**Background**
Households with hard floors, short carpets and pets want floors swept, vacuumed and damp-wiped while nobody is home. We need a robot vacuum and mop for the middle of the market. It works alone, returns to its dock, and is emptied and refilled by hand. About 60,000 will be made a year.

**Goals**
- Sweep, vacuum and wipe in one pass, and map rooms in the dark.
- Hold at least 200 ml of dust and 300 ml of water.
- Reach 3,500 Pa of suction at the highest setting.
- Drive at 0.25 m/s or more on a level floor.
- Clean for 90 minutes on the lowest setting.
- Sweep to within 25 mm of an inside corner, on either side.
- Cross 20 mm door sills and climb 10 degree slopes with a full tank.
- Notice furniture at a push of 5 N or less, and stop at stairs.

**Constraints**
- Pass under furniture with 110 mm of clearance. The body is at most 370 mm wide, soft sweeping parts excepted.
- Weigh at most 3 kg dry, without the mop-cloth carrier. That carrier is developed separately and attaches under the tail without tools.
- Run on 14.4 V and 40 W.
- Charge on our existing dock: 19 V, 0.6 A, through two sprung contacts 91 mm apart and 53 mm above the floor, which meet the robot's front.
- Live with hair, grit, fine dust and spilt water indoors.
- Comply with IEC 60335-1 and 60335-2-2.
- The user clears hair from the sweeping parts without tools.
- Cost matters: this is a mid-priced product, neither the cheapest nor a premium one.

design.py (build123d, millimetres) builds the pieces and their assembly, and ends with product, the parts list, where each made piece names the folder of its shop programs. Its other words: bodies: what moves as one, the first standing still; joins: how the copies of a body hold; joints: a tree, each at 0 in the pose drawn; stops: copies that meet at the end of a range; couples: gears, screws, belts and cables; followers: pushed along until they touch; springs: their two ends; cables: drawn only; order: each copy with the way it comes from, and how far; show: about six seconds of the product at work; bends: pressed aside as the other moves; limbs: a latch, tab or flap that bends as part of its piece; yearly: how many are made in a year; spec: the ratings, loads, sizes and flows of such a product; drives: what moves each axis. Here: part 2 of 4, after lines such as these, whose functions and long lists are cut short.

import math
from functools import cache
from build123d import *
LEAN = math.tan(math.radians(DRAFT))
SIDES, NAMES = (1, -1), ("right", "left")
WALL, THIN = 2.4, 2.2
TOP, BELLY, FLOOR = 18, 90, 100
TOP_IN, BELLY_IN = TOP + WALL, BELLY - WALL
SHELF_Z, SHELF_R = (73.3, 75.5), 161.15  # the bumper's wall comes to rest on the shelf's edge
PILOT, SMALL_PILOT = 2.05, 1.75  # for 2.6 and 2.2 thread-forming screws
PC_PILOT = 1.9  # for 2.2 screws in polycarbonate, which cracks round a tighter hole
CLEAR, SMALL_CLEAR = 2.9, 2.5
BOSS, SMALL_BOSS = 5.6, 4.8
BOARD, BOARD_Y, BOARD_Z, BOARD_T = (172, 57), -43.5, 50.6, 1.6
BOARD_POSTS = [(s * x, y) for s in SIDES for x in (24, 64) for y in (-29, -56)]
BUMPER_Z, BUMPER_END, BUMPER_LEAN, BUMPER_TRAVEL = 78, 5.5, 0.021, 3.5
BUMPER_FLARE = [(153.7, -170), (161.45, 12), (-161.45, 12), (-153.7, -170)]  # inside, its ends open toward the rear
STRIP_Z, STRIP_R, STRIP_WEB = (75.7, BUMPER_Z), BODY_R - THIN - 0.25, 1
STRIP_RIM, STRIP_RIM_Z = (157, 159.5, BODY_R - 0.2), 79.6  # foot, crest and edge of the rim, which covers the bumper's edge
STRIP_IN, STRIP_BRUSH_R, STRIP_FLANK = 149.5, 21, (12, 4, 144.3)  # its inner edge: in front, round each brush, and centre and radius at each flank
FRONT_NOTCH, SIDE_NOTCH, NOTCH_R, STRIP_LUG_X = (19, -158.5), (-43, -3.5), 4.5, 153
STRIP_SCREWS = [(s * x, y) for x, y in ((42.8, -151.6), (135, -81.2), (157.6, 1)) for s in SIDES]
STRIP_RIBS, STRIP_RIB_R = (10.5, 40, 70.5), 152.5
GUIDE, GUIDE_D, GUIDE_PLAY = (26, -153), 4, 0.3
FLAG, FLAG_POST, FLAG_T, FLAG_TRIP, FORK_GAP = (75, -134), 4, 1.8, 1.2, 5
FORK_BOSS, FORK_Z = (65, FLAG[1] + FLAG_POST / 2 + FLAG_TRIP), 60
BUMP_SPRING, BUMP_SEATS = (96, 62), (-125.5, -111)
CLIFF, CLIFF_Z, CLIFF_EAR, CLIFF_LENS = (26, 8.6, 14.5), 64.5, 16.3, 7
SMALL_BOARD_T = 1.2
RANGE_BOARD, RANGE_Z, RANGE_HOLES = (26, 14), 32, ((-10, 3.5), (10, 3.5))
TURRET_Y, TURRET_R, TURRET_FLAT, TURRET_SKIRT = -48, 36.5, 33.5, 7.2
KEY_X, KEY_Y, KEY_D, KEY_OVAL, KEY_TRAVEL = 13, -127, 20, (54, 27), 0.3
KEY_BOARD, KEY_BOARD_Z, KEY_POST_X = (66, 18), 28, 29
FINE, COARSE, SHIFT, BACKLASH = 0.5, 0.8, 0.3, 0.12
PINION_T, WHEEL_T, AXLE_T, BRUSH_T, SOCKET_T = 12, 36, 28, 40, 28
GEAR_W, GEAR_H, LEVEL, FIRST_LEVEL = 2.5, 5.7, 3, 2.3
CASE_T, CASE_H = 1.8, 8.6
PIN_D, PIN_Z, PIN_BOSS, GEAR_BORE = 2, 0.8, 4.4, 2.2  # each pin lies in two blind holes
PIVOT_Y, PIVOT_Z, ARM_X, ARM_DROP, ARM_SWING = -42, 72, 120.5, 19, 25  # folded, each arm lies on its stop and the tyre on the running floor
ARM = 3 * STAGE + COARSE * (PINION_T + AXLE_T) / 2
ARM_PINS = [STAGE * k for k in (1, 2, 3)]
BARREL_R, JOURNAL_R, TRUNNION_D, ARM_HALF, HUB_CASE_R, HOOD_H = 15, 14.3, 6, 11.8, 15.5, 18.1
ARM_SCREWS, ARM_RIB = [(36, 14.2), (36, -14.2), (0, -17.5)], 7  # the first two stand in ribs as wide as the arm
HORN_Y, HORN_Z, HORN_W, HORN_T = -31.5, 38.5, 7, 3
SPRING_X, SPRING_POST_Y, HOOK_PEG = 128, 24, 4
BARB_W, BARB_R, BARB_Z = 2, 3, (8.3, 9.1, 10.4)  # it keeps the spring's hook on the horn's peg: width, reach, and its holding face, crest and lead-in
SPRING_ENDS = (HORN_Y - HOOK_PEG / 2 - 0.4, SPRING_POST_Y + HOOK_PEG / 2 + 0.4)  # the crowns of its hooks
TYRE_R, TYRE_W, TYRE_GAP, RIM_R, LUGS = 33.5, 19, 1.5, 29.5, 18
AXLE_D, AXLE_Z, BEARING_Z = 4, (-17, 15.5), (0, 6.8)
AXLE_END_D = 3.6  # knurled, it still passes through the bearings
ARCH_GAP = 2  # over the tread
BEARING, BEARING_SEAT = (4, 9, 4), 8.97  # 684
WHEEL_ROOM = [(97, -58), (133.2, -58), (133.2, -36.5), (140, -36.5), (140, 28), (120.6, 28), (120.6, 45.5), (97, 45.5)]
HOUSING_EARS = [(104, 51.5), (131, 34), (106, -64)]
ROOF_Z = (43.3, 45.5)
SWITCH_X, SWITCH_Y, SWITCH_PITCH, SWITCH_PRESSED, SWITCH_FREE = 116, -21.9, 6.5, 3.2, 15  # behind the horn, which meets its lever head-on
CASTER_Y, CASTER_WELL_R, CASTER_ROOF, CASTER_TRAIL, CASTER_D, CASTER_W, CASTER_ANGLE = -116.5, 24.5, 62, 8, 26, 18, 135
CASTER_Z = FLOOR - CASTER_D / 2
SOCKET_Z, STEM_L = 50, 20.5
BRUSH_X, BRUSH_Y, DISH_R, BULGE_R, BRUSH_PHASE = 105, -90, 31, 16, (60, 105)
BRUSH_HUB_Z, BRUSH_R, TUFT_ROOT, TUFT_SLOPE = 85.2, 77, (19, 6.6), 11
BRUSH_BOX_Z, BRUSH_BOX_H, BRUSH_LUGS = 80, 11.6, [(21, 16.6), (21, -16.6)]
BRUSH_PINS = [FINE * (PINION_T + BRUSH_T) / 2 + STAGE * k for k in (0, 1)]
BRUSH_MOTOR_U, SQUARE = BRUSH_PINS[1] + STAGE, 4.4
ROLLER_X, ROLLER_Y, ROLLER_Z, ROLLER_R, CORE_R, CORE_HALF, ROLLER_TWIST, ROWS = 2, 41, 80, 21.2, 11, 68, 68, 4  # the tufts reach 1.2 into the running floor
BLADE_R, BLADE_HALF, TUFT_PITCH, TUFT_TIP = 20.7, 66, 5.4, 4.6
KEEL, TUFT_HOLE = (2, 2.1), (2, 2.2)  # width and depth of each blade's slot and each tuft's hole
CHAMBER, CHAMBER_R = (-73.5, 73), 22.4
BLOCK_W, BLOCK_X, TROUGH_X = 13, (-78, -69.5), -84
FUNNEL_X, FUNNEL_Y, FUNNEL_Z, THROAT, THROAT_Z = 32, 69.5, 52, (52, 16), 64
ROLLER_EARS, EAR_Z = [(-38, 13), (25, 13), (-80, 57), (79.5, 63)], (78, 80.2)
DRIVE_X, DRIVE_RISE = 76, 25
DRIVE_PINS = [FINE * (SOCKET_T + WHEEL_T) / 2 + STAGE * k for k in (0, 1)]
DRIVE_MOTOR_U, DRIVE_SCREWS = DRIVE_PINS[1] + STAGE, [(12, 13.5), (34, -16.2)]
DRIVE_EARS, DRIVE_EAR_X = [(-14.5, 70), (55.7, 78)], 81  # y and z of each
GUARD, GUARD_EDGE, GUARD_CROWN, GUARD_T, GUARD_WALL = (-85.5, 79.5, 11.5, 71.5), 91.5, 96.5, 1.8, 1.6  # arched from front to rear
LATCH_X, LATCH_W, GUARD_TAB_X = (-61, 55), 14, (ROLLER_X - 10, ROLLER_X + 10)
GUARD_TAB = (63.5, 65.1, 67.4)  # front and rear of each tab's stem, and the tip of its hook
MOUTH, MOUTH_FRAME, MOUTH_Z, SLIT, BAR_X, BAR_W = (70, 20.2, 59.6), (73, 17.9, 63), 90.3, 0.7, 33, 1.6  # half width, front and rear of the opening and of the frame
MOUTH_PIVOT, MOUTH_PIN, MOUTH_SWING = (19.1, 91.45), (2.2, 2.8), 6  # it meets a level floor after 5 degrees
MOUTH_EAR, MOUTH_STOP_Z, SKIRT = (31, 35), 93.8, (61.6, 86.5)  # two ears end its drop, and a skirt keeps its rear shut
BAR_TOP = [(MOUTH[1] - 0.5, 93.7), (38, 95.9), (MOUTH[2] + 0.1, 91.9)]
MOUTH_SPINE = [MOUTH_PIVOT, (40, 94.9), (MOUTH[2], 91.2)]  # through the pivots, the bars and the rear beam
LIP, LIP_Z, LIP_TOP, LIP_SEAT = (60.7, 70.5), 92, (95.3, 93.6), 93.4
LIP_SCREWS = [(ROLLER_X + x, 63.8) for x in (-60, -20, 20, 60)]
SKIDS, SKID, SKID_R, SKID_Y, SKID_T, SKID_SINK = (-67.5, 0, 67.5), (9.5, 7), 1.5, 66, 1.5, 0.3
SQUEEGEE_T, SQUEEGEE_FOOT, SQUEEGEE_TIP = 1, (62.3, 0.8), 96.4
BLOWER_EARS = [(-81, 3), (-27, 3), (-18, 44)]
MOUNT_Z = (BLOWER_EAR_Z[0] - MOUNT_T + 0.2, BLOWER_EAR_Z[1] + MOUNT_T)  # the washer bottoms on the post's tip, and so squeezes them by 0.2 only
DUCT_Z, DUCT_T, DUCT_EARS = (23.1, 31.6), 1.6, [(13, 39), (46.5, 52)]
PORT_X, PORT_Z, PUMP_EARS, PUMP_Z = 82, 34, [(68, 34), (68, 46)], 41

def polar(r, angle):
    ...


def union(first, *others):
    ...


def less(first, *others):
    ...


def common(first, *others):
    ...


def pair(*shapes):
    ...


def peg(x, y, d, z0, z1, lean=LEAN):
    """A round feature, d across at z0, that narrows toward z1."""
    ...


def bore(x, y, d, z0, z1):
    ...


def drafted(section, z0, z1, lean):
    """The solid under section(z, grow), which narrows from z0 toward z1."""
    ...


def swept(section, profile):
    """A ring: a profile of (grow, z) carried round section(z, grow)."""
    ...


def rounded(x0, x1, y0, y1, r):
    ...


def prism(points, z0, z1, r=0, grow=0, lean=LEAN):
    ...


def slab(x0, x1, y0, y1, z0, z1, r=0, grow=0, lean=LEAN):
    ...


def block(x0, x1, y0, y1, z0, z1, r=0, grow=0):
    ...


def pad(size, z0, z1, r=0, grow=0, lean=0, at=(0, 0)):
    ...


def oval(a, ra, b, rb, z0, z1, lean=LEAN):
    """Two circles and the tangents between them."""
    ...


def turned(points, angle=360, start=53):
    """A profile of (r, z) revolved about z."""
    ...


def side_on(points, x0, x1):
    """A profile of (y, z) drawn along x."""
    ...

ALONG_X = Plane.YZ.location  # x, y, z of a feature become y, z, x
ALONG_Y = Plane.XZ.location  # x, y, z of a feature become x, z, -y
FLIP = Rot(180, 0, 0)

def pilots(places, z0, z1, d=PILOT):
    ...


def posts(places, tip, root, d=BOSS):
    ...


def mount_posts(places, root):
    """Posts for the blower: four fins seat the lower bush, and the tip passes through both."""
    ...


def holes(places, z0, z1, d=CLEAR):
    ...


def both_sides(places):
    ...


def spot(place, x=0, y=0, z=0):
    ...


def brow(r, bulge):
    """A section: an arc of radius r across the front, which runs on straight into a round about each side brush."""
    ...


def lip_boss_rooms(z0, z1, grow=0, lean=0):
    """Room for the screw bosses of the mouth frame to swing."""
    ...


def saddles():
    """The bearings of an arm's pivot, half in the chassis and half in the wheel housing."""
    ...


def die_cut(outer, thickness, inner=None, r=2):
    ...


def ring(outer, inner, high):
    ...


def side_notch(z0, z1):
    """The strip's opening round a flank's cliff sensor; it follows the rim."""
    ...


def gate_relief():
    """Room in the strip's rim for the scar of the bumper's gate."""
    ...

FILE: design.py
def make_lower_strip():
    (z0, z1), (foot, crest, edge), high = STRIP_Z, STRIP_RIM, STRIP_RIM_Z
    x, y, r = STRIP_FLANK
    with BuildPart() as strip:
        with BuildSketch(Plane.YZ):
            Polygon((140, z0), (STRIP_R, z0), (STRIP_R, z1), (edge, z1), (edge, high - 0.5), (edge - 0.5, high), (crest, high), (foot, z1), (140, z1), align=None)
        revolve()
        add(less(block(-170, 170, -60, 170, 70, z1), prism(BUMPER_FLARE, 69, 80, grow=-0.3, lean=0)), mode=Mode.SUBTRACT)
        gusset = side_on([(-STRIP_RIB_R, z1 - 0.5), (-STRIP_RIB_R, z1 + 0.3), (-crest - 0.5, high - 0.05), (-crest - 0.5, z1 - 0.5)], -0.5, 0.5)
        add([Rot(0, 0, s * a) * gusset for a in STRIP_RIBS for s in SIDES])
        # its inner edge runs clear of the nose over the bumper's whole travel
        flank = common(bore(x, y, 2 * r, 70, 80), block(0, 170, BRUSH_Y, SIDE_NOTCH[0] + 1, 70, 80))
        add([drafted(brow(STRIP_IN, STRIP_BRUSH_R), 70, 80, 0), *pair(flank), block(-STRIP_LUG_X, STRIP_LUG_X, SIDE_NOTCH[0] + NOTCH_R + 5, 10, 70, 80)], mode=Mode.SUBTRACT)
        add([block(-170, 170, BUMPER_END - 0.2, 170, 70, 80), block(-FRONT_NOTCH[0], FRONT_NOTCH[0], FRONT_NOTCH[1], -130, 70, 80, NOTCH_R), *pair(side_notch(70, 80))], mode=Mode.SUBTRACT)
        top = SHELF_Z[0] - 1
        add(pair(peg(*GUIDE, GUIDE_D, z0, top), pad((FLAG_POST,) * 2, z0, top, lean=LEAN, at=FLAG), pad((FLAG_T, FLAG_POST - 0.1), top, FORK_Z + 2, lean=LEAN, at=FLAG)))
        add([*holes(STRIP_SCREWS, z1 - 1.1, 80, 4.4), *holes(STRIP_SCREWS, 70, 80, SMALL_CLEAR), gate_relief()], mode=Mode.SUBTRACT)
    return strip.part


BUMP_SPRING_SIZE = (6, 0.45, BUMP_SEATS[1] - BUMP_SEATS[0])  # outside, wire, fitted length


def coil(outer, wire, length):
    return ring(outer, outer - 2 * wire, length)


def make_bumper_spring():
    return coil(*BUMP_SPRING_SIZE)


CLIFF_WALL = 1.2


def make_cliff_window():
    with BuildPart() as window:
        add([pad(CLIFF[:2], -1.5, CLIFF[2], 1.5, lean=LEAN), oval((CLIFF[0] / 2 - 1, 0), 3.2, (CLIFF_EAR, 0), 3, -1.5, 0, 0)])
        add([peg(s * CLIFF_LENS, 0, 5.4, CLIFF[2], CLIFF[2] + 0.7, 1.6) for s in SIDES])
        add([pad(CLIFF[:2], -1.5, CLIFF[2] - CLIFF_WALL, 1.5, -CLIFF_WALL, LEAN), bore(CLIFF_EAR, 0, SMALL_CLEAR, -2, 1)], mode=Mode.SUBTRACT)
        add(pad((3, 6), CLIFF[2], CLIFF[2] - 0.2, lean=1), mode=Mode.SUBTRACT)  # a matt step between the lenses
    return window.part


def make_cliff_shade():
    """A black liner that gives emitter and receiver a tunnel each, from the board to the lens."""
    z0, z1, inset = -1.45, CLIFF[2] - CLIFF_WALL - 0.05, CLIFF_WALL + 0.06
    with BuildPart() as shade:
        add(pad(CLIFF[:2], z0, z1, 1.8, -inset, LEAN))
        add(pair(slab(4.2, CLIFF[0] / 2 - inset - 1.1, -2, 2, z0, z1, 1.2, lean=0.01)), mode=Mode.SUBTRACT)
        add(pad((5.6, 3.8), z0, z1 - 1.2, 0.5, lean=LEAN), mode=Mode.SUBTRACT)
    return shade.part


RANGE_DIODE, SHADE, SHADE_EAR = 7, (10.5, -7.6, 1, 9.6), 2.6  # the shade's half width, front, rear and height


def range_shade_tunnels():
    half, front, rear, high = SHADE
    return less(slab(1.2 - half, half - 1.2, front - 3, rear - 1.2, 0, high - 1.2), *pair(slab(3.55, 4.7, -12, 2, 0, high, lean=-0.01)))


def make_range_shade():
    """A black hood over a range board, with a wall either side of the dock receiver"""
    half, front, rear, high = SHADE
    with BuildPart() as shade:
        add([slab(-half, half, front, rear, 0, high), *[oval((x, y), 2.6, (x * 0.8, y - 3), 2, 0, SHADE_EAR, 0) for x, y in RANGE_HOLES]])
        add([range_shade_tunnels(), *holes(RANGE_HOLES, -1, SHADE_EAR, SMALL_CLEAR)], mode=Mode.SUBTRACT)
    return shade.part


# ================================================================ circuit boards
CLIFF_BOARD = (-CLIFF[0] / 2, CLIFF_EAR + 3, -CLIFF[1] / 2, CLIFF[1] / 2)
MAIN_PLACE = Pos(0, BOARD_Y, BOARD_Z) * FLIP
MAIN_HOLES = [(x, BOARD_Y - y) for x, y in BOARD_POSTS]
KEY_PLACE = Pos(0, KEY_Y, KEY_BOARD_Z + SMALL_BOARD_T) * FLIP
SERIES = {"XH": (2.5, 7), "PH": (2, 6), "Pico": (1.25, 4.2)}  # JST XH, JST PH and Molex PicoBlade: pitch and height
FRONT_ROW, REAR_ROW, END_ROW = -67.5, -19.5, 81.5
SOCKETS = {
    "battery": ("XH", -50, -35), "blower": ("XH", -72, REAR_ROW - 0.5), "scanner": ("PH", 52, TURRET_Y),
    "roller": ("XH", 47, REAR_ROW - 0.5), "pump": ("PH", 58, REAR_ROW), "speaker": ("Pico", 69, REAR_ROW), "bin": ("Pico", 78, REAR_ROW),
    "dock": ("XH", 46, FRONT_ROW + 0.5), "keys": ("Pico", 33, FRONT_ROW), "front cliff": ("Pico", -47, FRONT_ROW), "front range": ("Pico", -33, FRONT_ROW),
    **{f"{side} {name}": (series, s * x, y) for s, side in zip(SIDES, NAMES) for name, series, x, y in (
        ("wheel", "PH", END_ROW, -50), ("drop", "Pico", END_ROW, -35.9), ("cliff", "Pico", END_ROW, -27.5), ("range", "Pico", 77, FRONT_ROW), ("brush", "PH", 67, FRONT_ROW), ("bumper", "Pico", 57, FRONT_ROW))},
}


def bare_board(size, thickness, places, d, centre=(0, 0)):
    with BuildPart() as board:
        with BuildSketch():
            with Locations(centre):
                RectangleRounded(*size, 1)
            with Locations(*places):
                Circle(d / 2, mode=Mode.SUBTRACT)
        extrude(amount=thickness)
    return board.part


def make_main_board():
    return bare_board(BOARD, BOARD_T, MAIN_HOLES, CLEAR)


def make_key_board():
    return bare_board(KEY_BOARD, SMALL_BOARD_T, both_sides([(KEY_POST_X, 0)]), SMALL_CLEAR)


def make_range_board():
    return bare_board(RANGE_BOARD, SMALL_BOARD_T, RANGE_HOLES, SMALL_CLEAR)


def make_cliff_board():
    x0, x1, y0, y1 = CLIFF_BOARD
    return bare_board((x1 - x0, y1 - y0), SMALL_BOARD_T, [(CLIFF_EAR, 0)], SMALL_CLEAR, ((x0 + x1) / 2, 0))


# ================================================================ gears
@cache
def teeth(count, module=FINE):
    """An involute outline, 20 degrees; pinions are shifted out and their wheels in."""
    shift = SHIFT if count == PINION_T or (count, module) == (SOCKET_T, FINE) else -SHIFT
    pitch, pressure = module * count / 2, math.radians(20)
    base, tip, root = pitch * math.cos(pressure), pitch + module * (0.9 + shift), pitch - module * (1.3 - shift)
    involute = lambda r: math.tan(a := math.acos(min(base / r, 1))) - a
    thick = module * (math.pi / 2 + 2 * shift * math.tan(pressure)) - BACKLASH / 2
    half = lambda r: math.degrees(thick / 2 / pitch + involute(pitch) - involute(r))
    edges, radii = [], (max(root, base), (max(root, base) + tip) / 2, tip)
    for k in range(count):
        a, b = 360 * k / count, 360 * (k + 1) / count
        rise, fall = [polar(r, a - half(r)) for r in radii], [polar(r, a + half(r)) for r in radii[::-1]]
        gap = [fall[2], *([polar(root, a + 0.4 * (b - a)), polar(root, a + 0.6 * (b - a))] if root < base - 0.02 else []), polar(radii[0], b - half(radii[0]))]
        edges += [Edge.make_three_point_arc(*rise), Edge.make_line(rise[2], fall[0]), Edge.make_three_point_arc(*fall), *map(Edge.make_line, gap, gap[1:])]
    return Face(Wire(edges))


def toothed(count, z0, z1, module=FINE):
    return Solid.extrude(Pos(0, 0, z0) * teeth(count, module), (0, 0, z1 - z0))


def phases(first, *stages):
    """The angles at which the gears of a straight train mesh; each stage is (teeth before, teeth after)."""
    angles = [first]
    for before, after in stages:
        angles.append((-180 - angles[-1] * before) / after)
    return angles


SHAFT_FLAT = 0.5


def make_pinion(shaft=2, long=6):
    """The shaft's flat drives it, and the gear case keeps it on."""
    with BuildPart() as pinion:
        add(toothed(PINION_T, 0, long))
        add(common(bore(0, 0, shaft - 0.04, 0, long), block(SHAFT_FLAT + 0.02 - shaft / 2, 2, -2, 2, 0, long)), mode=Mode.SUBTRACT)
    return pinion.part


ROLLER_PINION_Z = (FIRST_LEVEL + 0.3, CASE_H - 0.3)  # its gate's scar stays clear of the motor's boss


def make_roller_pinion():
    return make_pinion(MOTOR_385["shaft"], ROLLER_PINION_Z[1] - ROLLER_PINION_Z[0])


def make_cluster_gear():
    with BuildPart() as gear:
        add([toothed(WHEEL_T, 0, GEAR_W), toothed(PINION_T, 0, GEAR_H)])
        Hole(GEAR_BORE / 2)
    return gear.part


FINAL_H = 7.7


def make_final_cluster():
    with BuildPart() as gear:
        add([toothed(WHEEL_T, 0, GEAR_W), toothed(PINION_T, 0, FINAL_H, COARSE)])
        Hole(GEAR_BORE / 2)
    return gear.part


def make_axle_gear():
    with BuildPart() as gear:
        add([toothed(AXLE_T, 0.5, 5, COARSE), bore(0, 0, 5.6, 0, 1)])
        add(less(peg(0, 0, 16, 5, 2.8), peg(0, 0, 8.4, 2.8, 5)), mode=Mode.SUBTRACT)
        Hole((AXLE_END_D - 0.08) / 2)
    return gear.part


def make_idler():
    with BuildPart() as gear:
        add([toothed(WHEEL_T, 0, GEAR_H - LEVEL), peg(0, 0, PIN_BOSS, 0, -LEVEL)])  # its hub is as long as a cluster gear
        Hole(GEAR_BORE / 2)
    return gear.part


def make_socket_gear():
    with BuildPart() as gear:
        add([toothed(SOCKET_T, 5.2, 8.2), peg(0, 0, 8.6, 5.2, -0.5), bore(0, 0, 3.6, 8, 10.4)])
        add([pad((SQUARE + 0.35,) * 2, -0.5, 5.2, lean=LEAN), peg(0, 0, 7.2, -0.5, 1, 0.85)], mode=Mode.SUBTRACT)  # with a funnel that finds the roller's square
    return gear.part


BRUSH_SHAFT = (-5.2, -12)


def beads(z, d=1.6):
    """Two beads, 0.15 proud of the square shaft, that click into the brush's hub."""
    return [ALONG_Y * bore(s * (SQUARE / 2 - 0.7), z, d, -1.1, 1.1) for s in SIDES]


BEAD_Z = 4.5  # from the shaft's shoulder


def make_brush_gear():
    with BuildPart() as gear:
        add([toothed(BRUSH_T, FIRST_LEVEL, 5.2), peg(0, 0, 6, FIRST_LEVEL, BRUSH_SHAFT[0]), peg(0, 0, 4.2, 5.2, 10.5), pad((SQUARE,) * 2, *BRUSH_SHAFT, 0.8, lean=LEAN)])
        add(beads(BRUSH_SHAFT[0] - BEAD_Z))
        add(peg(0, 0, 2.1, 10.5, -9), mode=Mode.SUBTRACT)
    return gear.part


# ================================================================ wheel modules
def arm_place(side):
    """An arm: x from its pivot to its axle, z outward."""
    return Plane((side * ARM_X, PIVOT_Y, PIVOT_Z), x_dir=(0, *polar(1, ARM_DROP)), z_dir=(side, 0, 0)).location


def on_arm(y, z):
    """A place in the body, in the right arm's frame."""
    return spot(arm_place(1).inverse(), 0, y, z)[:2]


def arm_outline(grow, z0, z1, lean):
    return union(peg(0, 0, 2 * (BARREL_R + grow), z0, z1, lean), peg(ARM, 0, 2 * (HUB_CASE_R + grow), z0, z1, lean), slab(0, ARM, -ARM_HALF - grow, ARM_HALF + grow, z0, z1, lean=lean))


def bearing_seat(u, mouth, floor, d):
    """A seat for a 684 bearing, with a lead-in at its mouth."""
    return [bore(u, 0, d, mouth, floor), peg(u, 0, d + 0.8, mouth, mouth + math.copysign(abs(floor - mouth) - 2.6, floor - mouth), 0.41 / (abs(floor - mouth) - 2.6))]


SCREW_SINK = 0.3  # so that a motor's screws enter it by one diameter; they have a locking patch


def motor_holes(u, pilot, pitch, face, inner):
    """The pilot bore and screw holes in a wall, from the motor's face to the inner side."""
    places, way = [(u, s * pitch / 2) for s in SIDES], math.copysign(1, inner - face)
    return [bore(u, 0, pilot + 0.15, face - way, inner + way), *holes(places, face - way, inner, 2.8), *holes(places, inner - way * SCREW_SINK, inner + way, 5.3)]


MOTOR_370 = dict(d=24.4, length=30.8, boss=(6.4, 1.7), pitch=17)
MOTOR_385 = dict(d=27.7, length=37.8, boss=(10, 2), pitch=16, shaft=2.3)
MOTOR_500 = dict(d=32, length=19.5, boss=(6.4, 1.7), pitch=17)
BARREL_END = -30
ARM_GEARS = [(FIRST_LEVEL + k * LEVEL, high) for k, high in enumerate((GEAR_H, GEAR_H, FINAL_H))]
BARB_PLACE = Pos(*on_arm(HORN_Y, HORN_Z)) * Rot(0, 0, 180 - ARM_DROP + ARM_SWING / 2)  # x is the side that the hook bears on, midway through the swing


def barb_window():
    """The core comes through the horn here to form the barb's holding face"""
    return BARB_PLACE * slab(0.5, HORN_W, -BARB_W / 2, BARB_W / 2, BARB_Z[0], -1, lean=-0.06)


def make_arm_case(side=1):
    with BuildPart() as case:
        add([arm_outline(0, 0, CASE_H, LEAN), *[peg(u, v, ARM_RIB if u else 5.8, 0, CASE_H) for u, v in ARM_SCREWS]])
        add([oval(on_arm(HORN_Y, HORN_Z), HORN_W / 2, on_arm(HORN_Y, 66), HORN_W / 2, 0, HORN_T, 0), peg(*on_arm(HORN_Y, HORN_Z), HOOK_PEG, HORN_T, 10.5)])
        add(oval(on_arm(HORN_Y, 50), HORN_W / 2 - 0.1, on_arm(HORN_Y, 64), 6, 0, HORN_T, 0))  # the horn's root bears a hand on the wheel
        add(less(barb_window(), BARB_PLACE * peg(0, 0, HOOK_PEG - 0.2, BARB_Z[0], -1)), mode=Mode.SUBTRACT)
        face, crest, lead_in = BARB_Z
        add(BARB_PLACE * Rot(0, 0, -90) * side_on([(1.4, face), (BARB_R, face), (BARB_R - 0.05, crest), (1.4, lead_in)], -BARB_W / 2, BARB_W / 2))
        shoulder = WHEEL_ROOM[0][0] + 0.5 - ARM_X
        add([peg(0, 0, 2 * BARREL_R, 0, shoulder, 1.4 * LEAN), peg(0, 0, 2 * JOURNAL_R, shoulder, BARREL_END, 1.4 * LEAN)])
        add([arm_outline(-CASE_T + 0.1, CASE_H, CASE_T, LEAN), peg(0, 0, MOTOR_370["d"] + 0.2, 0, BARREL_END, -LEAN)], mode=Mode.SUBTRACT)
        add([peg(u, 0, PIN_BOSS, CASE_T, z - 0.2) for u, (z, _) in zip(ARM_PINS, ARM_GEARS)] + [peg(ARM, 0, 12.4, CASE_T, BEARING_Z[1] + BEARING[2])])
        cuts = bearing_seat(ARM, 0, BEARING[2], BEARING_SEAT) + bearing_seat(ARM, BEARING_Z[1] + BEARING[2], BEARING_Z[1], BEARING_SEAT)
        cuts += [peg(ARM, 0, 7.4, 9, 1, 0.03)] + motor_holes(0, MOTOR_370["boss"][0], MOTOR_370["pitch"], 0, CASE_T)
        add(cuts + [peg(u, 0, PIN_D + 0.02, PIN_Z, CASE_H, -LEAN) for u in ARM_PINS] + pilots(ARM_SCREWS, CASE_H, 1.2, PC_PILOT), mode=Mode.SUBTRACT)
        if side < 0:
            mirror(about=Plane.XZ, mode=Mode.REPLACE)
    return case.part


def make_arm_case_left():
    return make_arm_case(-1)


FLANGE_Z = CASE_H + 1.7


def make_arm_cover(side=1):
    hood = lambda grow, top: union(oval((19.2, 0), ARM_HALF - 0.2 + grow, (ARM, 0), ARM_HALF - 0.2 + grow, CASE_H, top), peg(ARM, 0, 2 * (HUB_CASE_R - 0.2 + grow), CASE_H, top))
    roof = HOOD_H - CASE_T
    with BuildPart() as cover:
        add([arm_outline(-0.1, CASE_H, FLANGE_Z, 2 * LEAN), *holes(ARM_SCREWS[2:], CASE_H, FLANGE_Z, 5.6), hood(0, HOOD_H), *[peg(u, v, ARM_RIB, CASE_H, HOOD_H) for u, v in ARM_SCREWS[:2]]])
        add([bore(0, 0, 9, FLANGE_Z, WHEEL_ROOM[1][0] - 0.4 - ARM_X), peg(0, 0, TRUNNION_D, FLANGE_Z, 16)])
        add([hood(-1.6, roof), peg(0, 0, 3, CASE_H, 14.4), *posts(ARM_SCREWS[:2], FLANGE_Z, HOOD_H, 4.45)], mode=Mode.SUBTRACT)
        add([peg(u, 0, PIN_BOSS, roof, z + high + 0.2) for u, (z, high) in zip(ARM_PINS, ARM_GEARS)])
        add([peg(u, 0, PIN_D + 0.2, z + high, PIN_Z + 16.2, 0.009) for u, (z, high) in zip(ARM_PINS, ARM_GEARS)] + holes(ARM_SCREWS, 8, 12, SMALL_CLEAR), mode=Mode.SUBTRACT)
        if side < 0:
            mirror(about=Plane.XZ, mode=Mode.REPLACE)
    return cover.part


def make_arm_cover_left():
    return make_arm_cover(-1)


def wheel_housing_body(grow=THIN):
    """The housing's outside, or with no growth its inside."""
    centre, rise = PIVOT_Y + ARM, PIVOT_Z - ARM * math.sin(math.radians(ARM_SWING - ARM_DROP))
    arch = ALONG_X * bore(centre - 0.4, rise, 2 * (TYRE_R + ARCH_GAP + grow), 90, 130)
    hood = common(slab(WHEEL_ROOM[0][0] + 0.1, WHEEL_ROOM[-2][0] - 0.3, -40, WHEEL_ROOM[-1][1] + 0.5, PIVOT_Z, TOP, grow=grow), arch)
    return union(prism(WHEEL_ROOM, PIVOT_Z, ROOF_Z[1] - grow, 0, grow), common(hood, block(80, 150, -60, 60, TOP, ROOF_Z[1] + 6)))


def horn_slot():
    """The slot's ends are the arm's stops."""
    cos, sin = polar(1, ARM_SWING)
    front = PIVOT_Y + (HORN_Y - HORN_W / 2 - PIVOT_Y + (ROOF_Z[0] - PIVOT_Z) * sin) / cos
    rear = HORN_Y + HORN_W / 2
    return [block(ARM_X - 0.4, ARM_X + HORN_T + 0.4, front, rear, 42, 47), block(ARM_X + 1, ARM_X + 11, HORN_Y - BARB_R - 0.4, rear, 42, 47)]


SPRING_WINDOW = (SPRING_X - 4, SPRING_X + 5.2, SPRING_POST_Y - 3, SPRING_POST_Y + 3)  # the core comes through here to form the spring's peg


def make_wheel_housing(side=1):
    with BuildPart() as housing:
        add(wheel_housing_body())
        add([oval((x, y), 3.4, (x, y + math.copysign(5, -y)), 3.4, PIVOT_Z, PIVOT_Z - THIN, 0) for x, y in HOUSING_EARS])
        add([wheel_housing_body(0), *saddles(), *horn_slot(), *holes(HOUSING_EARS, 68, 73)], mode=Mode.SUBTRACT)
        x0, x1, y0, y1 = SPRING_WINDOW
        add([ALONG_X * bore(SPRING_POST_Y, HORN_Z, d, x, x1 - 0.4) for d, x in ((HOOK_PEG - 0.1, x0 - 2), (HOOK_PEG + 0.9, x1 - 1.4))])
        add(slab(x0 - 2.2, x0 + 0.1, y0 - 0.8, y1 + 0.8, ROOF_Z[0], HORN_Z - 4))
        add(slab(*SPRING_WINDOW, ROOF_Z[0], ROOF_Z[1] + 1, lean=0), mode=Mode.SUBTRACT)
        add([peg(SWITCH_X + s * SWITCH_PITCH / 2, SWITCH_Y, 1.94, ROOF_Z[0], ROOF_Z[0] - 5.5) for s in SIDES])
        if side < 0:
            mirror(about=Plane.YZ, mode=Mode.REPLACE)
    return housing.part


def make_wheel_housing_left():
    return make_wheel_housing(-1)


ARM_SPRING_SIZE = (7.5, 0.8, SPRING_ENDS[1] - SPRING_ENDS[0])


def make_arm_spring():
    outer, wire, length = ARM_SPRING_SIZE
    with BuildPart() as spring:
        add(coil(*ARM_SPRING_SIZE))
        add([ALONG_Y * bore(0, z, outer - 2 * wire, -outer, outer) for z in ((outer - wire) / 2, length - (outer - wire) / 2)], mode=Mode.SUBTRACT)  # the eyes of its hooks
    return spring.part


HUB_Z = (-TYRE_GAP - TYRE_W, -TYRE_GAP)
SIPES, STUD_ROWS = (-3, 0, 3), 5
SPOKES, TYRE_KEY, TYRE_STRETCH = 6, (3, 0.8), 0.4  # a key for the tyre ends each spoke
RIM_BEAD_W, RIM_BEAD_R, HUB_MIDDLE = 2, RIM_R + 0.6, sum(HUB_Z) / 2  # a bead round the rim lies in a groove of the tyre, and holds it both ways

def make_wheel_hub():
    z0, z1 = HUB_Z
    bead = [(r, HUB_MIDDLE + s * RIM_BEAD_W / 2) for r, s in ((RIM_R, -1), (RIM_BEAD_R - 0.05, -1), (RIM_BEAD_R, 0), (RIM_BEAD_R - 0.05, 1), (RIM_R, 1))]
    with BuildPart() as hub:
        with BuildSketch(Plane.XZ):
            Polygon((0, z0 - 0.6), (RIM_R - 3, z0 - 0.3), (RIM_R - 0.15, z0 + 0.3), *bead, (RIM_R - 0.15, z1), (RIM_R - 2, z1), (RIM_R - 2.4, z0 + 2.2), (4.5, z0 + 1.8), (4.3, -1), (2.8, -1), (2.8, 0), (0, 0), align=None)
        revolve()
        spoke = slab(4, RIM_R - 1.5, -0.8, 0.8, z0 + 1, z1 - 3)
        key = union(*[slab(RIM_R - 1, RIM_R + TYRE_KEY[1], -TYRE_KEY[0] / 2, TYRE_KEY[0] / 2, HUB_MIDDLE, end) for end in (z0 + 1, z1)])
        add([Rot(0, 0, 360 * k / SPOKES) * rib for k in range(SPOKES) for rib in (spoke, key)])
        add(make_axle(), mode=Mode.SUBTRACT)
    return hub.part


def make_tyre():
    half, carcass, sipe = TYRE_W / 2, TYRE_R - 2, 0.6
    lug = [polar(carcass - 0.5, -6.6), polar(TYRE_R, -6)]
    for a in SIPES:
        lug += [polar(TYRE_R, a - 0.6), polar(TYRE_R - sipe, a), polar(TYRE_R, a + 0.6)]
    lug += [polar(TYRE_R, 6), polar(carcass - 0.5, 6.6)]
    with BuildPart() as tyre:
        with BuildSketch(Plane.XY.offset(-half)):
            Circle(carcass)
            Circle(RIM_R - TYRE_STRETCH, mode=Mode.SUBTRACT)
            with PolarLocations(RIM_R - TYRE_KEY[1], SPOKES):
                Rectangle(4 * TYRE_KEY[1], TYRE_KEY[0], mode=Mode.SUBTRACT)
        extrude(amount=TYRE_W)
        Cylinder(RIM_BEAD_R - TYRE_STRETCH, RIM_BEAD_W, mode=Mode.SUBTRACT)
        for way, turn in ((1, 0), (-1, 180 / LUGS)):
            with BuildSketch():
                with PolarLocations(0, LUGS, turn):
                    Polygon(*lug, align=None)
            extrude(amount=way * half)
        # rings cross the sipes, and leave each block a field of studs
        with BuildSketch(Plane.XZ):
            with Locations(*[(TYRE_R, s * half * k / STUD_ROWS) for s in SIDES for k in range(1, STUD_ROWS)]):
                Polygon((0.1, -0.45), (0.1, 0.45), (0.2 - sipe, 0), align=None)
        revolve(mode=Mode.SUBTRACT)
    return tyre.part


def rod(d, z0, z1, lead=0.3):
    with BuildPart() as part:
        with Locations((0, 0, (z0 + z1) / 2)):
            Cylinder(d / 2, z1 - z0)
        chamfer(part.edges().filter_by(GeomType.CIRCLE), lead)
    return part.part


AXLE_STEP = BEARING_Z[1] + BEARING[2]
AXLE_PROFILE = [(0, AXLE_Z[0]), (AXLE_D / 2 - 0.3, AXLE_Z[0]), (AXLE_D / 2, AXLE_Z[0] + 0.3), (AXLE_D / 2, AXLE_STEP - 0.4), (AXLE_END_D / 2, AXLE_STEP),
                (AXLE_END_D / 2, AXLE_Z[1] - 0.3), (AXLE_END_D / 2 - 0.3, AXLE_Z[1]), (0, AXLE_Z[1])]


def make_axle():
    with BuildPart() as axle:
        with BuildSketch(Plane.XZ):
            Polygon(*AXLE_PROFILE, align=None)
        revolve()
    return axle.part


# ================================================================ caster
CASTER_BASE, CASTER_RIM = CASTER_ROOF + 2, BELLY


def skew(inset, top):
    """The holder's cone, which leans toward the trailing side."""
    t = (top - CASTER_BASE) / (CASTER_RIM - CASTER_BASE)
    return Solid.make_loft([Wire.make_circle(23.2 - inset, Plane((0, 0, CASTER_BASE))), Wire.make_circle(23.2 - 8.5 * t - inset, Plane((CASTER_TRAIL * t, 0, top)))], ruled=True)


def caster_pocket(grow, depth):
    r, half = CASTER_D / 2 + 0.6 + grow, CASTER_W / 2 + 0.4 + grow
    return common(peg(CASTER_TRAIL, 0, 2 * r, CASTER_RIM, depth), slab(-30, 40, -half, half, CASTER_RIM, depth))


def make_caster_holder():
    floor = CASTER_Z - CASTER_D / 2 - 0.65
    with BuildPart() as holder:
        add(skew(0, CASTER_RIM))
        hollow = union(common(skew(1.9, 84), slab(-30, 13, -30, 30, CASTER_BASE, 85)), common(skew(1.9, 84), block(-30, 30, -30, 30, 60, floor - 1.6)))
        add([less(hollow, caster_pocket(1.6, floor - 1.6)), caster_pocket(0, floor)], mode=Mode.SUBTRACT)
        add(peg(0, 0, 8.2, floor - 1, CASTER_ROOF))
        add(peg(0, 0, AXLE_D + 0.07, CASTER_ROOF, floor - 2.4), mode=Mode.SUBTRACT)  # the stem's knurl bites into it
        seat = [bore(CASTER_TRAIL, CASTER_Z, 3, -12.2, 12.2), block(CASTER_TRAIL - 1.3, CASTER_TRAIL + 1.3, CASTER_Z, 92, -12.2, 12.2)]
        add([ALONG_Y * cut for cut in seat], mode=Mode.SUBTRACT)
    return holder.part


def make_caster_roller():
    r, half = CASTER_D / 2, CASTER_W / 2
    end = math.sqrt(r * r - half * half)
    with BuildPart() as roller:
        with BuildSketch(Plane.XZ):
            with BuildLine():
                ThreePointArc((end, -half), (r, 0), (end, half))
                upper = [(end, half), (end - 1.2, half), (end - 1.35, 1), (3.5, 1), (3.4, half), (1.72, half), (1.62, 0)]
                Polyline(*upper, *[(x, -z) for x, z in upper[-2::-1]])
            make_face()
        revolve()
    return roller.part


STEM_PROFILE = [(0, -1.5), (3.2, -1.5), (3.5, -1.2), (3.5, 0), (AXLE_D / 2, 0), (AXLE_D / 2, STEM_L - 0.4), (AXLE_D / 2 - 0.3, STEM_L), (0, STEM_L)]


def make_caster_stem():
    with BuildPart() as stem:
        with BuildSketch(Plane.XZ):
            Polygon(*STEM_PROFILE, align=None)
        revolve()
    return stem.part


# ================================================================ side brushes
def brush_box(grow, z0, z1, lean):
    return oval((0, 0), 12.4 + grow, (BRUSH_MOTOR_U, 0), 13.4 + grow, z0, z1, lean)


def brush_lugs(z0, z1):
    return [oval((u, v), 3.1, (u, v * 0.7), 3.1, z0, z1, 0) for u, v in BRUSH_LUGS]


BRUSH_GEARS = [FIRST_LEVEL + 0.1 + k * LEVEL for k in (0, 1)]
BRUSH_LID_Z = BRUSH_BOX_H + CASE_T


def make_brush_case():
    with BuildPart() as case:
        add([brush_box(0, BRUSH_BOX_H, 0, LEAN), *brush_lugs(BRUSH_BOX_H - 2.6, BRUSH_BOX_H), peg(0, 0, 9.7, 0, -4.4)])
        add(brush_box(-1.5, BRUSH_BOX_H, CASE_T, LEAN), mode=Mode.SUBTRACT)
        add([peg(u, 0, PIN_BOSS, CASE_T, z - 0.2) for u, z in zip(BRUSH_PINS, BRUSH_GEARS)] + [bore(0, 0, 9, CASE_T, FIRST_LEVEL - 0.15), peg(BRUSH_MOTOR_U, 0, 3.6, CASE_T, 4.8)])
        add([peg(0, 0, 6.35, FIRST_LEVEL, -5), *[bore(u, 0, PIN_D + 0.05, PIN_Z, 8) for u in BRUSH_PINS], *holes(BRUSH_LUGS, 8, 13)], mode=Mode.SUBTRACT)
    return case.part


def make_brush_lid():
    with BuildPart() as lid:
        add([brush_box(0, BRUSH_BOX_H, BRUSH_LID_Z, 0), *brush_lugs(BRUSH_BOX_H, BRUSH_LID_Z), peg(0, 0, 6.8, BRUSH_BOX_H, 5.4)])
        add([peg(u, 0, PIN_BOSS, BRUSH_BOX_H, z + GEAR_H + 0.2) for u, z in zip(BRUSH_PINS, BRUSH_GEARS)])
        cuts = [peg(0, 0, 4.5, 5.4, BRUSH_BOX_H), *[bore(u, 0, PIN_D + 0.05, 7, PIN_Z + 12.1) for u in BRUSH_PINS], *holes(BRUSH_LUGS, 10, 15)]
        add(cuts + motor_holes(BRUSH_MOTOR_U, MOTOR_500["boss"][0], MOTOR_500["pitch"], BRUSH_LID_Z, BRUSH_BOX_H), mode=Mode.SUBTRACT)
    return lid.part


def brush_core():
    flange = [polar(8.2, 30 + 60 * k) for k in range(6)]
    return union(peg(0, 0, 8.2, 6.4, 0), prism(flange, 6.4, 8.2, 1.5, lean=0))


def make_brush_hub():
    with BuildPart() as hub:
        add(brush_core())
        add([pad((SQUARE - 0.06,) * 2, 0, BRUSH_SHAFT[0] - BRUSH_SHAFT[1], 0.8, lean=LEAN), *beads(BEAD_Z, 1.55)], mode=Mode.SUBTRACT)
        add(peg(0, 0, 2.6, BRUSH_SHAFT[0] - BRUSH_SHAFT[1], 7.35, 0.2), mode=Mode.SUBTRACT)  # room for the scar of the shaft's gate
    return hub.part


TUFT_PLACES = [Rot(0, 0, 120 * k) * Pos(TUFT_ROOT[0], 0, TUFT_ROOT[1]) * Rot(0, -TUFT_SLOPE, 0) for k in range(3)]
ARM_END_R = 26


def make_tuft():
    long, bound = BRUSH_R - TUFT_ROOT[0], 12
    fan = [point for k in range(-2, 3) for point in ((long - abs(k) * 0.6, k * 1.9 - 0.55), (long - abs(k) * 0.6, k * 1.9 + 0.55), (long * 0.55, k * 1.05 + 0.52))][:-1]
    with BuildPart() as tuft:
        with BuildSketch():
            Polygon((0, -1.6), (bound, -1.6), *fan, (bound, 1.6), (0, 1.6), align=None)
        extrude(amount=1, both=True)
    return tuft.part


def make_brush_arms():
    mid = TUFT_ROOT[1] + (ARM_END_R - TUFT_ROOT[0]) * math.tan(math.radians(TUFT_SLOPE))
    with BuildPart() as arms:
        with BuildSketch(Plane.YZ):
            with BuildLine():
                Polyline((0, 9.4), (0, 0), (13.5, 0), (13.4, 1.2))
                ThreePointArc((13.4, 1.2), (12, 5.6), (8.6, 9.4))
                Line((8.6, 9.4), (0, 9.4))
            make_face()
        revolve()
        profile = [(8, 0.4), (13.8, 0.4), (18, 4.4), (ARM_END_R, mid - 2), (ARM_END_R, mid + 2), (8, 7.4)]
        add([Rot(0, 0, 120 * k - 90) * side_on(profile, -2.8, 2.8) for k in range(3)])
        add([brush_core(), *[place * make_tuft() for place in TUFT_PLACES]], mode=Mode.SUBTRACT)
    return arms.part


# ================================================================ roller
ROLLER_PLACE = Pos(0, ROLLER_Y, ROLLER_Z) * ALONG_X
DRIVE_PLACE = Plane((DRIVE_X, ROLLER_Y, ROLLER_Z), x_dir=(0, *polar(1, 180 + DRIVE_RISE)), z_dir=(1, 0, 0)).location
CORE = (ROLLER_X - CORE_HALF, ROLLER_X + CORE_HALF)
CORE_BORE, CORE_LEAN = 15.8, 0.009
TUFT_STATIONS = [s * (start + TUFT_PITCH * k) for start in (TUFT_PITCH / 2, BAR_X + 3.5) for k in range(6) for s in SIDES]
ROW_PLACES = [Pos(0, 0, ROLLER_X) * Rot(0, 0, 360 * k / ROWS) for k in range(ROWS)]  # x is the way that each blade leaves its slot
ROLLER_TUFTS = [row * Rot(0, 0, 180 / ROWS + ROLLER_TWIST * (0.5 - abs(z) / CORE_HALF)) * Pos(CORE_R, 0, z) * Rot(0, 90, 0) for row in ROW_PLACES for z in TUFT_STATIONS]


def keel(play=0):
    """The V that keys a blade in the core; its walls are parallel, so that it pushes straight in."""
    crown, half, reach = CORE_R * math.sin(math.radians(ROLLER_TWIST / 2)), KEEL[0] / 2 + play, BLADE_HALF - 0.6 + play
    end = crown * (1 - 2 * reach / CORE_HALF)
    outline = [(end - half, -reach), (end + half, -reach), (crown + half, 0), (end + half, reach), (end - half, reach), (crown - half, 0)]
    return less(side_on(outline, 2, CORE_R + 1), bore(0, 0, 2 * (CORE_R - KEEL[1] - play), -CORE_HALF, CORE_HALF))


def roller_moulding():
    """The core before its tuft holes are drilled."""
    tip = DRIVE_X + 4.5
    with BuildPart() as core:
        with BuildSketch(Plane.YZ):
            Polygon((0, CORE[0]), (CORE_R, CORE[0]), (CORE_R, CORE[1] - 0.2), (4, CORE[1]), (3.8, CORE[1] + 2), (0, CORE[1] + 2), align=None)
        revolve()
        square = (SQUARE + 0.1,) * 2
        add(Rot(0, 0, 45) * union(pad(square, CORE[1] + 2, tip - 1, 0.9), pad(square, tip - 1, tip, 0.9, lean=0.8)))
        add([peg(0, 0, CORE_BORE, CORE[0], CORE[1] - 2.2, CORE_LEAN), peg(0, 0, 3, CORE[1] - 2.2, CORE[1] + 0.5)], mode=Mode.SUBTRACT)
        add([row * keel(0.03) for row in ROW_PLACES], mode=Mode.SUBTRACT)
    return core.part


def make_roller_core():
    d, deep = TUFT_HOLE
    hole = turned([(0, 1), (0, -deep - 0.3 * d), (d / 2, -deep), (d / 2, 1)])
    with BuildPart() as core:
        add(roller_moulding())
        add([place * hole for place in ROLLER_TUFTS], mode=Mode.SUBTRACT)
    return core.part


IDLE_BEARING_X = BLOCK_X[1] - 0.5 - BEARING[2]


def make_roller_plug():
    z, r, seat = CORE[0], CORE_BORE / 2 - 0.03, IDLE_BEARING_X + BEARING[2]
    with BuildPart() as plug:
        with BuildSketch(Plane.XZ):
            Polygon((0, IDLE_BEARING_X), (1.7, IDLE_BEARING_X), (2.02, IDLE_BEARING_X + 0.4), (2.02, seat), (2.7, seat), (2.8, z - 1.8), (CORE_R + 1, z - 1.8), (CORE_R + 1, z), (r, z), (r - 6 * CORE_LEAN, z + 6), (r - 1.6, z + 6), (r - 1.7, z), (1.2, z), (1.1, z - 2.5), (0, z - 2.5), align=None)
        revolve()
    return plug.part


def make_bearing_block():
    with BuildPart() as part:
        add(pad((BLOCK_W,) * 2, BLOCK_X[1], BLOCK_X[0], 2.5, lean=LEAN))
        add([*bearing_seat(0, BLOCK_X[1], IDLE_BEARING_X, BEARING_SEAT), peg(0, 0, 7.4, IDLE_BEARING_X, IDLE_BEARING_X - 2)], mode=Mode.SUBTRACT)
    return part.part


def vee(points, reach=BLADE_HALF):
    """A section wound into a V: each end leads by the roller's twist, and sweeps toward the middle."""
    half = Solid.extrude_linear_with_rotation(Face(Wire.make_polygon(points)), (0, 0, 0), (0, 0, reach), -ROLLER_TWIST * reach / CORE_HALF)
    return union(half, half.mirror(Plane.XY))


def make_blade():
    notch = turned([(13.6, BAR_X + 1.6), (13.6, BAR_X - 1.6), (BLADE_R + 1, BAR_X - 3), (BLADE_R + 1, BAR_X + 4)], start=120)  # clears the mouth frame's bars
    with BuildPart() as blade:
        section = [(CORE_R - 0.2, -2), (CORE_R + 0.9, -2), (CORE_R + 1.1, -0.65), (BLADE_R, -0.55), (BLADE_R, 0.55), (CORE_R + 1.1, 0.65), (CORE_R + 0.9, 2), (CORE_R - 0.2, 2), (CORE_R, 0)]
        add(Rot(0, 0, ROLLER_TWIST / 2) * vee(section))
        add(common(keel(), bore(0, 0, 2 * CORE_R + 0.8, -CORE_HALF, CORE_HALF)))
        add([notch, notch.mirror(Plane.XY)], mode=Mode.SUBTRACT)
    return blade.part


def make_roller_tuft():
    # a loop of nylon filaments, which the tufting machine staples into its hole; the staple is not drawn
    r, deep, long = TUFT_HOLE[0] / 2 + 0.02, TUFT_HOLE[1], ROLLER_R - CORE_R
    with BuildPart() as tuft:
        with BuildSketch(Plane.XZ):
            Polygon((0, -deep), (r, -deep), (r, 0.3), (TUFT_TIP / 2, long - 0.2), (0, long), align=None)
        revolve()
    return tuft.part


def roller_housing_body(grow=2):
    """The housing's outside, or with no growth its inside."""
    r, rim = CHAMBER_R + grow, BELLY_IN
    arch = Wire([Edge.make_three_point_arc((-90, ROLLER_Y - r, ROLLER_Z - 1), (-90, ROLLER_Y, ROLLER_Z - r), (-90, ROLLER_Y + r, ROLLER_Z - 1)),
                 *Wire.make_polygon([(-90, ROLLER_Y + s * (r + more), z) for s, more, z in ((1, 0, ROLLER_Z - 1), (1, 0.15, rim), (-1, 0.15, rim), (-1, 0, ROLLER_Z - 1))], close=False).edges()])
    tunnel = common(Solid.extrude(Face(arch), (180, 0, 0)), slab(*CHAMBER, 0, 80, rim, 40, grow=grow + 0.1))
    funnel = slab(-FUNNEL_X + 2, FUNNEL_X - 2, ROLLER_Y - 1, FUNNEL_Y - 1.8, rim, FUNNEL_Z + 2 - grow, grow=grow)
    half = BLOCK_W / 2 + 0.2
    trough = slab(TROUGH_X, CHAMBER[0] + 3, ROLLER_Y - half, ROLLER_Y + half, rim, ROLLER_Z - BLOCK_W / 2 - 0.05 - grow, grow=grow)
    pockets = lip_boss_rooms(rim, SKIRT[1] - 0.6 - grow, grow, LEAN)
    return union(tunnel, funnel, trough, pockets[0], pockets[-1], *[slab(x - 7.8, x + 7.8, 3, 15.5 + grow, rim, 80.4 - grow, grow=grow) for x in LATCH_X])


def throat():
    return ALONG_Y * pad(THROAT, -FUNNEL_Y + 3, -80, 3, at=(0, THROAT_Z))


def make_roller_housing():
    # it carries the throat to the bin and posts for blower, duct and pump; it is screwed down, and the mouth frame floats under it
    with BuildPart() as housing:
        add(roller_housing_body())
        add([oval(ear, 3.4, root, 3.4, *EAR_Z, 0) for ear, root in zip(ROLLER_EARS, [(-38, 18), (25, 18), (-74, 57), (73, 62)])])
        add(mount_posts(BLOWER_EARS[2:], 60) + posts(DUCT_EARS, DUCT_Z[1], 70, 5.2) + posts(PUMP_EARS, PUMP_Z, 70, 5.2))
        notch = ALONG_X * oval((ROLLER_Y, ROLLER_Z), 4.6, (ROLLER_Y, BELLY), 4.8, CHAMBER[1] - 1, CHAMBER[1] + 2.6, 0)
        add([roller_housing_body(0), throat(), notch, *holes(ROLLER_EARS, 76, 82)], mode=Mode.SUBTRACT)
        add(pilots(BLOWER_EARS[2:], MOUNT_Z[0], FUNNEL_Z + 0.6, SMALL_PILOT) + pilots(DUCT_EARS, DUCT_Z[1], 51) + pilots(PUMP_EARS, PUMP_Z, 56), mode=Mode.SUBTRACT)
    return housing.part


def drive_box(grow, z0, z1, lean):
    return oval((0, 0), 9.7 + grow, (DRIVE_MOTOR_U, 0), 14.3 + grow, z0, z1, lean)


def drive_lugs(z0, z1, lean):
    return [oval((u, v), 2.8, (u, v * 0.8), 2.8, z0, z1, lean) for u, v in DRIVE_SCREWS]


def drive_ear_holes(reach=1):
    return [DRIVE_PLACE.inverse() * bore(DRIVE_EAR_X, y, CLEAR, z - reach, z + THIN + 0.5) for y, z in DRIVE_EARS]


def make_drive_case():
    with BuildPart() as case:
        add([drive_box(0, 0, CASE_H, LEAN), *drive_lugs(0, CASE_H, LEAN)])
        for (y, z), root in zip(DRIVE_EARS, (-4, ROLLER_Y + 8)):
            add(DRIVE_PLACE.inverse() * ALONG_X * slab(y + math.copysign(3, y), root, z - 0.04, z + THIN + 0.04, DRIVE_X, DRIVE_X + CASE_H))
        add(drive_box(-1.5, CASE_H, CASE_T, LEAN), mode=Mode.SUBTRACT)
        add([peg(0, 0, 11.8, CASE_T, 5), *[bore(u, 0, PIN_BOSS, CASE_T, FIRST_LEVEL - 0.2) for u in DRIVE_PINS]])
        cuts = [peg(0, 0, 8.9, 5, -1), *[bore(u, 0, PIN_D + 0.05, PIN_Z, 8) for u in DRIVE_PINS], *pilots(DRIVE_SCREWS, CASE_H, 1.2, SMALL_PILOT), *drive_ear_holes()]
        add(cuts + motor_holes(DRIVE_MOTOR_U, MOTOR_385["boss"][0], MOTOR_385["pitch"], 0, CASE_T), mode=Mode.SUBTRACT)
    return case.part


def make_drive_cover():
    with BuildPart() as cover:
        add([drive_box(-0.1, CASE_H, FLANGE_Z, 0), *drive_lugs(CASE_H, FLANGE_Z, 0), *[bore(u, 0, PIN_BOSS, FIRST_LEVEL + GEAR_H + 0.2, PIN_Z + 10.8) for u in DRIVE_PINS], bore(0, 0, 6.4, 8.4, CASE_H)])
        add([bore(0, 0, 3.85, 7, 12), *[bore(u, 0, PIN_D + 0.05, 7, PIN_Z + 10.1) for u in DRIVE_PINS], *holes(DRIVE_SCREWS, 7, 12, SMALL_CLEAR)], mode=Mode.SUBTRACT)
    return cover.part


def guard_arch(depth=0):
    """All that lies inside the guard's arched face, less that depth."""
    half, rise = (GUARD[3] - GUARD[2]) / 2, GUARD_CROWN - GUARD_EDGE
    r = (half * half + rise * rise) / (2 * rise)
    return ALONG_X * bore(GUARD[2] + half, GUARD_CROWN - r, 2 * (r - depth), -100, 100)


def under_arc(points, x0, x1, shift=0):
    """All that lies on the body's side of an arc through three points (y, z), and of the levels at its ends."""
    (y0, z0), _, (y1, z1) = points = [(y, z + shift) for y, z in points]
    rest = Wire.make_polygon([(x0, y, z) for y, z in ((y1, z1), (100, z1), (100, 50), (-20, 50), (-20, z0), (y0, z0))], close=False)
    return Solid.extrude(Face(Wire([Edge.make_three_point_arc(*[(x0, y, z) for y, z in points]), *rest.edges()])), (x1 - x0, 0, 0))


def swung(point, centre, angle):
    """A point (y, z) turned about an axis along x."""
    y, z = point[0] - centre[0], point[1] - centre[1]
    cos, sin = polar(1, angle)
    return centre[0] + y * cos - z * sin, centre[1] + y * sin + z * cos


def about_roller(*shapes):
    """Features that are drawn right of the roller's middle, on both sides of it."""
    return [Pos(ROLLER_X) * shape for shape in pair(*shapes)]


def latch_taper(x):
    """Each latch narrows into the body."""
    return slab(x - LATCH_W / 2, x + LATCH_W / 2, -5, 20, BELLY + 1, 80, lean=0.06)


def tab_window(x):
    """The mould reaches each tab's hook through this; the lip covers it"""
    return slab(x - 4.1, x + 4.1, GUARD_TAB[1] - 0.01, GUARD_TAB[2] + 0.3, BELLY_IN - 0.1, LIP_Z + 1, lean=-0.06)


def make_guard():
    half, front, rear = MOUTH_FRAME
    x0, x1, y, y1 = GUARD
    (pivot_y, pivot_z), (d, long), rail, over = MOUTH_PIVOT, MOUTH_PIN, rear + 0.5, GUARD_CROWN + 1
    with BuildPart() as guard:
        add(common(slab(*GUARD, BELLY, over, 2.5), guard_arch()))
        # it is hollow behind both margins, but for the seats of the pivots and a stop for each ear
        hollow = common(slab(x0 + GUARD_WALL, x1 - GUARD_WALL, pivot_y + 3, rail - 3, BELLY, over, 0.8), guard_arch(GUARD_T))
        add(less(hollow, *about_roller(block(half, half + 6, MOUTH_EAR[0] - 1.5, MOUTH_EAR[1] + 1, MOUTH_STOP_Z, over))), mode=Mode.SUBTRACT)
        side = half + SLIT
        add([slab(ROLLER_X - side, ROLLER_X + side, front - SLIT, rail, BELLY, over), block(ROLLER_X - side, ROLLER_X + side, rear, y1 + 1, LIP_Z, over), *lip_boss_rooms(BELLY, over)], mode=Mode.SUBTRACT)
        reach = half + long + 0.3
        seat = [ALONG_X * bore(pivot_y, pivot_z, d + 0.2, half, reach), block(half, reach, pivot_y - d / 2 + 0.07, pivot_y + d / 2 - 0.07, BELLY, pivot_z)]  # the pivot clicks through its neck
        add(about_roller(*seat), mode=Mode.SUBTRACT)
        # two U-springs with barbs in front, two tabs behind
        spring = [(y + 1.4, BELLY), (y + 1.3, 81), (5.3, 81), (5.1, 85.2), (4.05, 87.1), (4.05, BELLY_IN - 0.1), (5.1, BELLY_IN - 0.1), (5.15, 91), (6.65, 91), (6.9, 82.2), (y - 0.1, 82.2), (y, BELLY)]
        add([common(side_on(spring, x - LATCH_W, x + LATCH_W), latch_taper(x)) for x in LATCH_X])
        (stem, root, tip), catch = GUARD_TAB, BELLY_IN - 0.1
        tab = [(stem + 0.05, BELLY), (stem + 0.15, catch - 1.8), (tip, catch - 1.8), (tip, catch - 0.7), (root + 0.6, catch), (root, catch), (root, BELLY)]
        add([side_on(tab, x - 4, x + 4) for x in GUARD_TAB_X])
        add([tab_window(x) for x in GUARD_TAB_X], mode=Mode.SUBTRACT)
        # the bearing block's saddle and end stop
        root = GUARD_CROWN - GUARD_T / 2
        add([slab(BLOCK_X[0] - 1, ROLLER_X - side - 0.3, ROLLER_Y + s * 2, ROLLER_Y + s * 3.5, root, ROLLER_Z + BLOCK_W / 2 + 0.05) for s in SIDES])
        add(slab(BLOCK_X[0] - 1.7, BLOCK_X[0] - 0.05, ROLLER_Y - 3.3, ROLLER_Y + 3.3, root, ROLLER_Z))
    return guard.part


def make_mouth_frame():
    (half, front, rear), (inner, y0, y1) = MOUTH_FRAME, MOUTH
    (d, long), over = MOUTH_PIN, GUARD_CROWN + 0.5
    with BuildPart() as frame:
        add(common(slab(ROLLER_X - half, ROLLER_X + half, front, rear, over, MOUTH_Z), guard_arch()))
        add([slab(ROLLER_X - inner, ROLLER_X + inner, y0, y1, over, MOUTH_Z, lean=-LEAN), block(-90, 90, LIP[0] - 0.15, rear + 1, LIP_Z, over)], mode=Mode.SUBTRACT)
        add(block(ROLLER_X - inner, ROLLER_X + inner, y1 - 1, rear, LIP_Z, over), mode=Mode.SUBTRACT)  # the squeegee's seat
        add(block(ROLLER_X - inner - 0.8, 0, ROLLER_Y - 9, ROLLER_Y + 9, MOUTH_Z, ROLLER_Z + CORE_R + 2), mode=Mode.SUBTRACT)  # clears the roller's end flange
        bar = less(under_arc(BAR_TOP, BAR_X - BAR_W / 2, BAR_X + BAR_W / 2), under_arc(MOUTH_SPINE, 0, half, -0.7))
        add(about_roller(common(bar, block(0, half, y0 - 0.4, y1 + 0.3, BELLY, over))))
        # pivots, stop ears, skirt and screw bosses
        ear = [(MOUTH_EAR[0], MOUTH_Z), (MOUTH_EAR[1], MOUTH_Z), *[(y, swung((y, MOUTH_STOP_Z), MOUTH_PIVOT, -MOUTH_SWING)[1]) for y in MOUTH_EAR[::-1]]]
        add(about_roller(ALONG_X * Pos(*MOUTH_PIVOT) * rod(d, half - 1, half + long, 0.3), side_on(ear, half - 1, half + 2.4)))
        add(slab(CHAMBER[0] + 2.7, CHAMBER[1] - 0.6, SKIRT[0], rear - 0.1, MOUTH_Z + 0.5, SKIRT[1]))
        add([peg(x, y, SMALL_BOSS, LIP_Z, SKIRT[1]) for x, y in LIP_SCREWS])
        add(pilots(LIP_SCREWS, LIP_Z, SKIRT[1], SMALL_PILOT + 0.08), mode=Mode.SUBTRACT)
    return frame.part


LIP_SLOPE = math.degrees(math.atan2(LIP_TOP[0] - LIP_TOP[1], LIP[1] - LIP[0]))
SKID_PLACES = [Pos(ROLLER_X + x, LIP[0], LIP_TOP[0]) * Rot(-LIP_SLOPE, 0, 0) * Pos(0, SKID_Y - LIP[0], -SKID_SINK) for x in SKIDS]


def make_guard_lip():
    """It pinches the squeegee's foot on the mouth frame, and lies on the guard's rear rail when the frame is pushed in."""
    (y0, y1), high = LIP, SQUEEGEE_FOOT[1]
    with BuildPart() as lip:
        with BuildSketch(Plane.YZ.offset(ROLLER_X)):
            Polygon((y0, LIP_Z), (y1, LIP_Z), (y1 - 0.03, LIP_TOP[1]), (y0 + 0.05, LIP_TOP[0]), align=None)
        extrude(amount=MOUTH_FRAME[0], both=True)
        add(block(ROLLER_X - MOUTH[0], ROLLER_X + MOUTH[0], MOUTH[2], MOUTH_FRAME[2], LIP_Z, LIP_Z + high - 0.12), mode=Mode.SUBTRACT)
        add([place * pad(SKID, 0, 1, SKID_R, 0.1, -0.2) for place in SKID_PLACES], mode=Mode.SUBTRACT)
        add(holes(LIP_SCREWS, LIP_SEAT, 99, 4.4) + holes(LIP_SCREWS, LIP_Z, 99, SMALL_CLEAR), mode=Mode.SUBTRACT)
    return lip.part


def make_skid_pad():
    return die_cut(SKID, SKID_T, r=SKID_R)


SQUEEGEE_HALF, SQUEEGEE_Y = MOUTH[0] - 0.2, LIP[0] - SQUEEGEE_T
SQUEEGEE = [(SQUEEGEE_Y, LIP_Z), (SQUEEGEE_FOOT[0], LIP_Z), (SQUEEGEE_FOOT[0], LIP_Z + SQUEEGEE_FOOT[1]), (LIP[0], LIP_Z + SQUEEGEE_FOOT[1]),
            (LIP[0], LIP_TOP[0]), (LIP[0] - 0.3, SQUEEGEE_TIP), (SQUEEGEE_Y, SQUEEGEE_TIP)]


def make_squeegee():
    """With the mouth frame dropped onto its pads, it wipes the floor and closes the mouth behind the roller."""
    with BuildPart() as squeegee:
        with BuildSketch(Plane.YZ):
            Polygon(*SQUEEGEE, align=None)
        extrude(amount=SQUEEGEE_HALF, both=True)
    return squeegee.part


# ================================================================ air path
# A thin lip flares from a bonded flange. The bin bends it back by 1, which takes about 5 N for both seals, and the suction presses it on.
PORT_LIP = [(0, 0), (3.6, 0), (3.6, 0.8), (1, 0.8), (3.9, 4.3), (3.3, 4.85), (0, 0.9)]
INLET_D = 26
INLET_SEAL = (INLET_D + 8, INLET_D, 2)


def port_seal(size, r):
    with BuildPart() as seal:
        add(swept(rounded(-size[0] / 2, size[0] / 2, -size[1] / 2, size[1] / 2, r), PORT_LIP))
    return seal.part


def make_throat_seal():
    return port_seal(THROAT, 3)
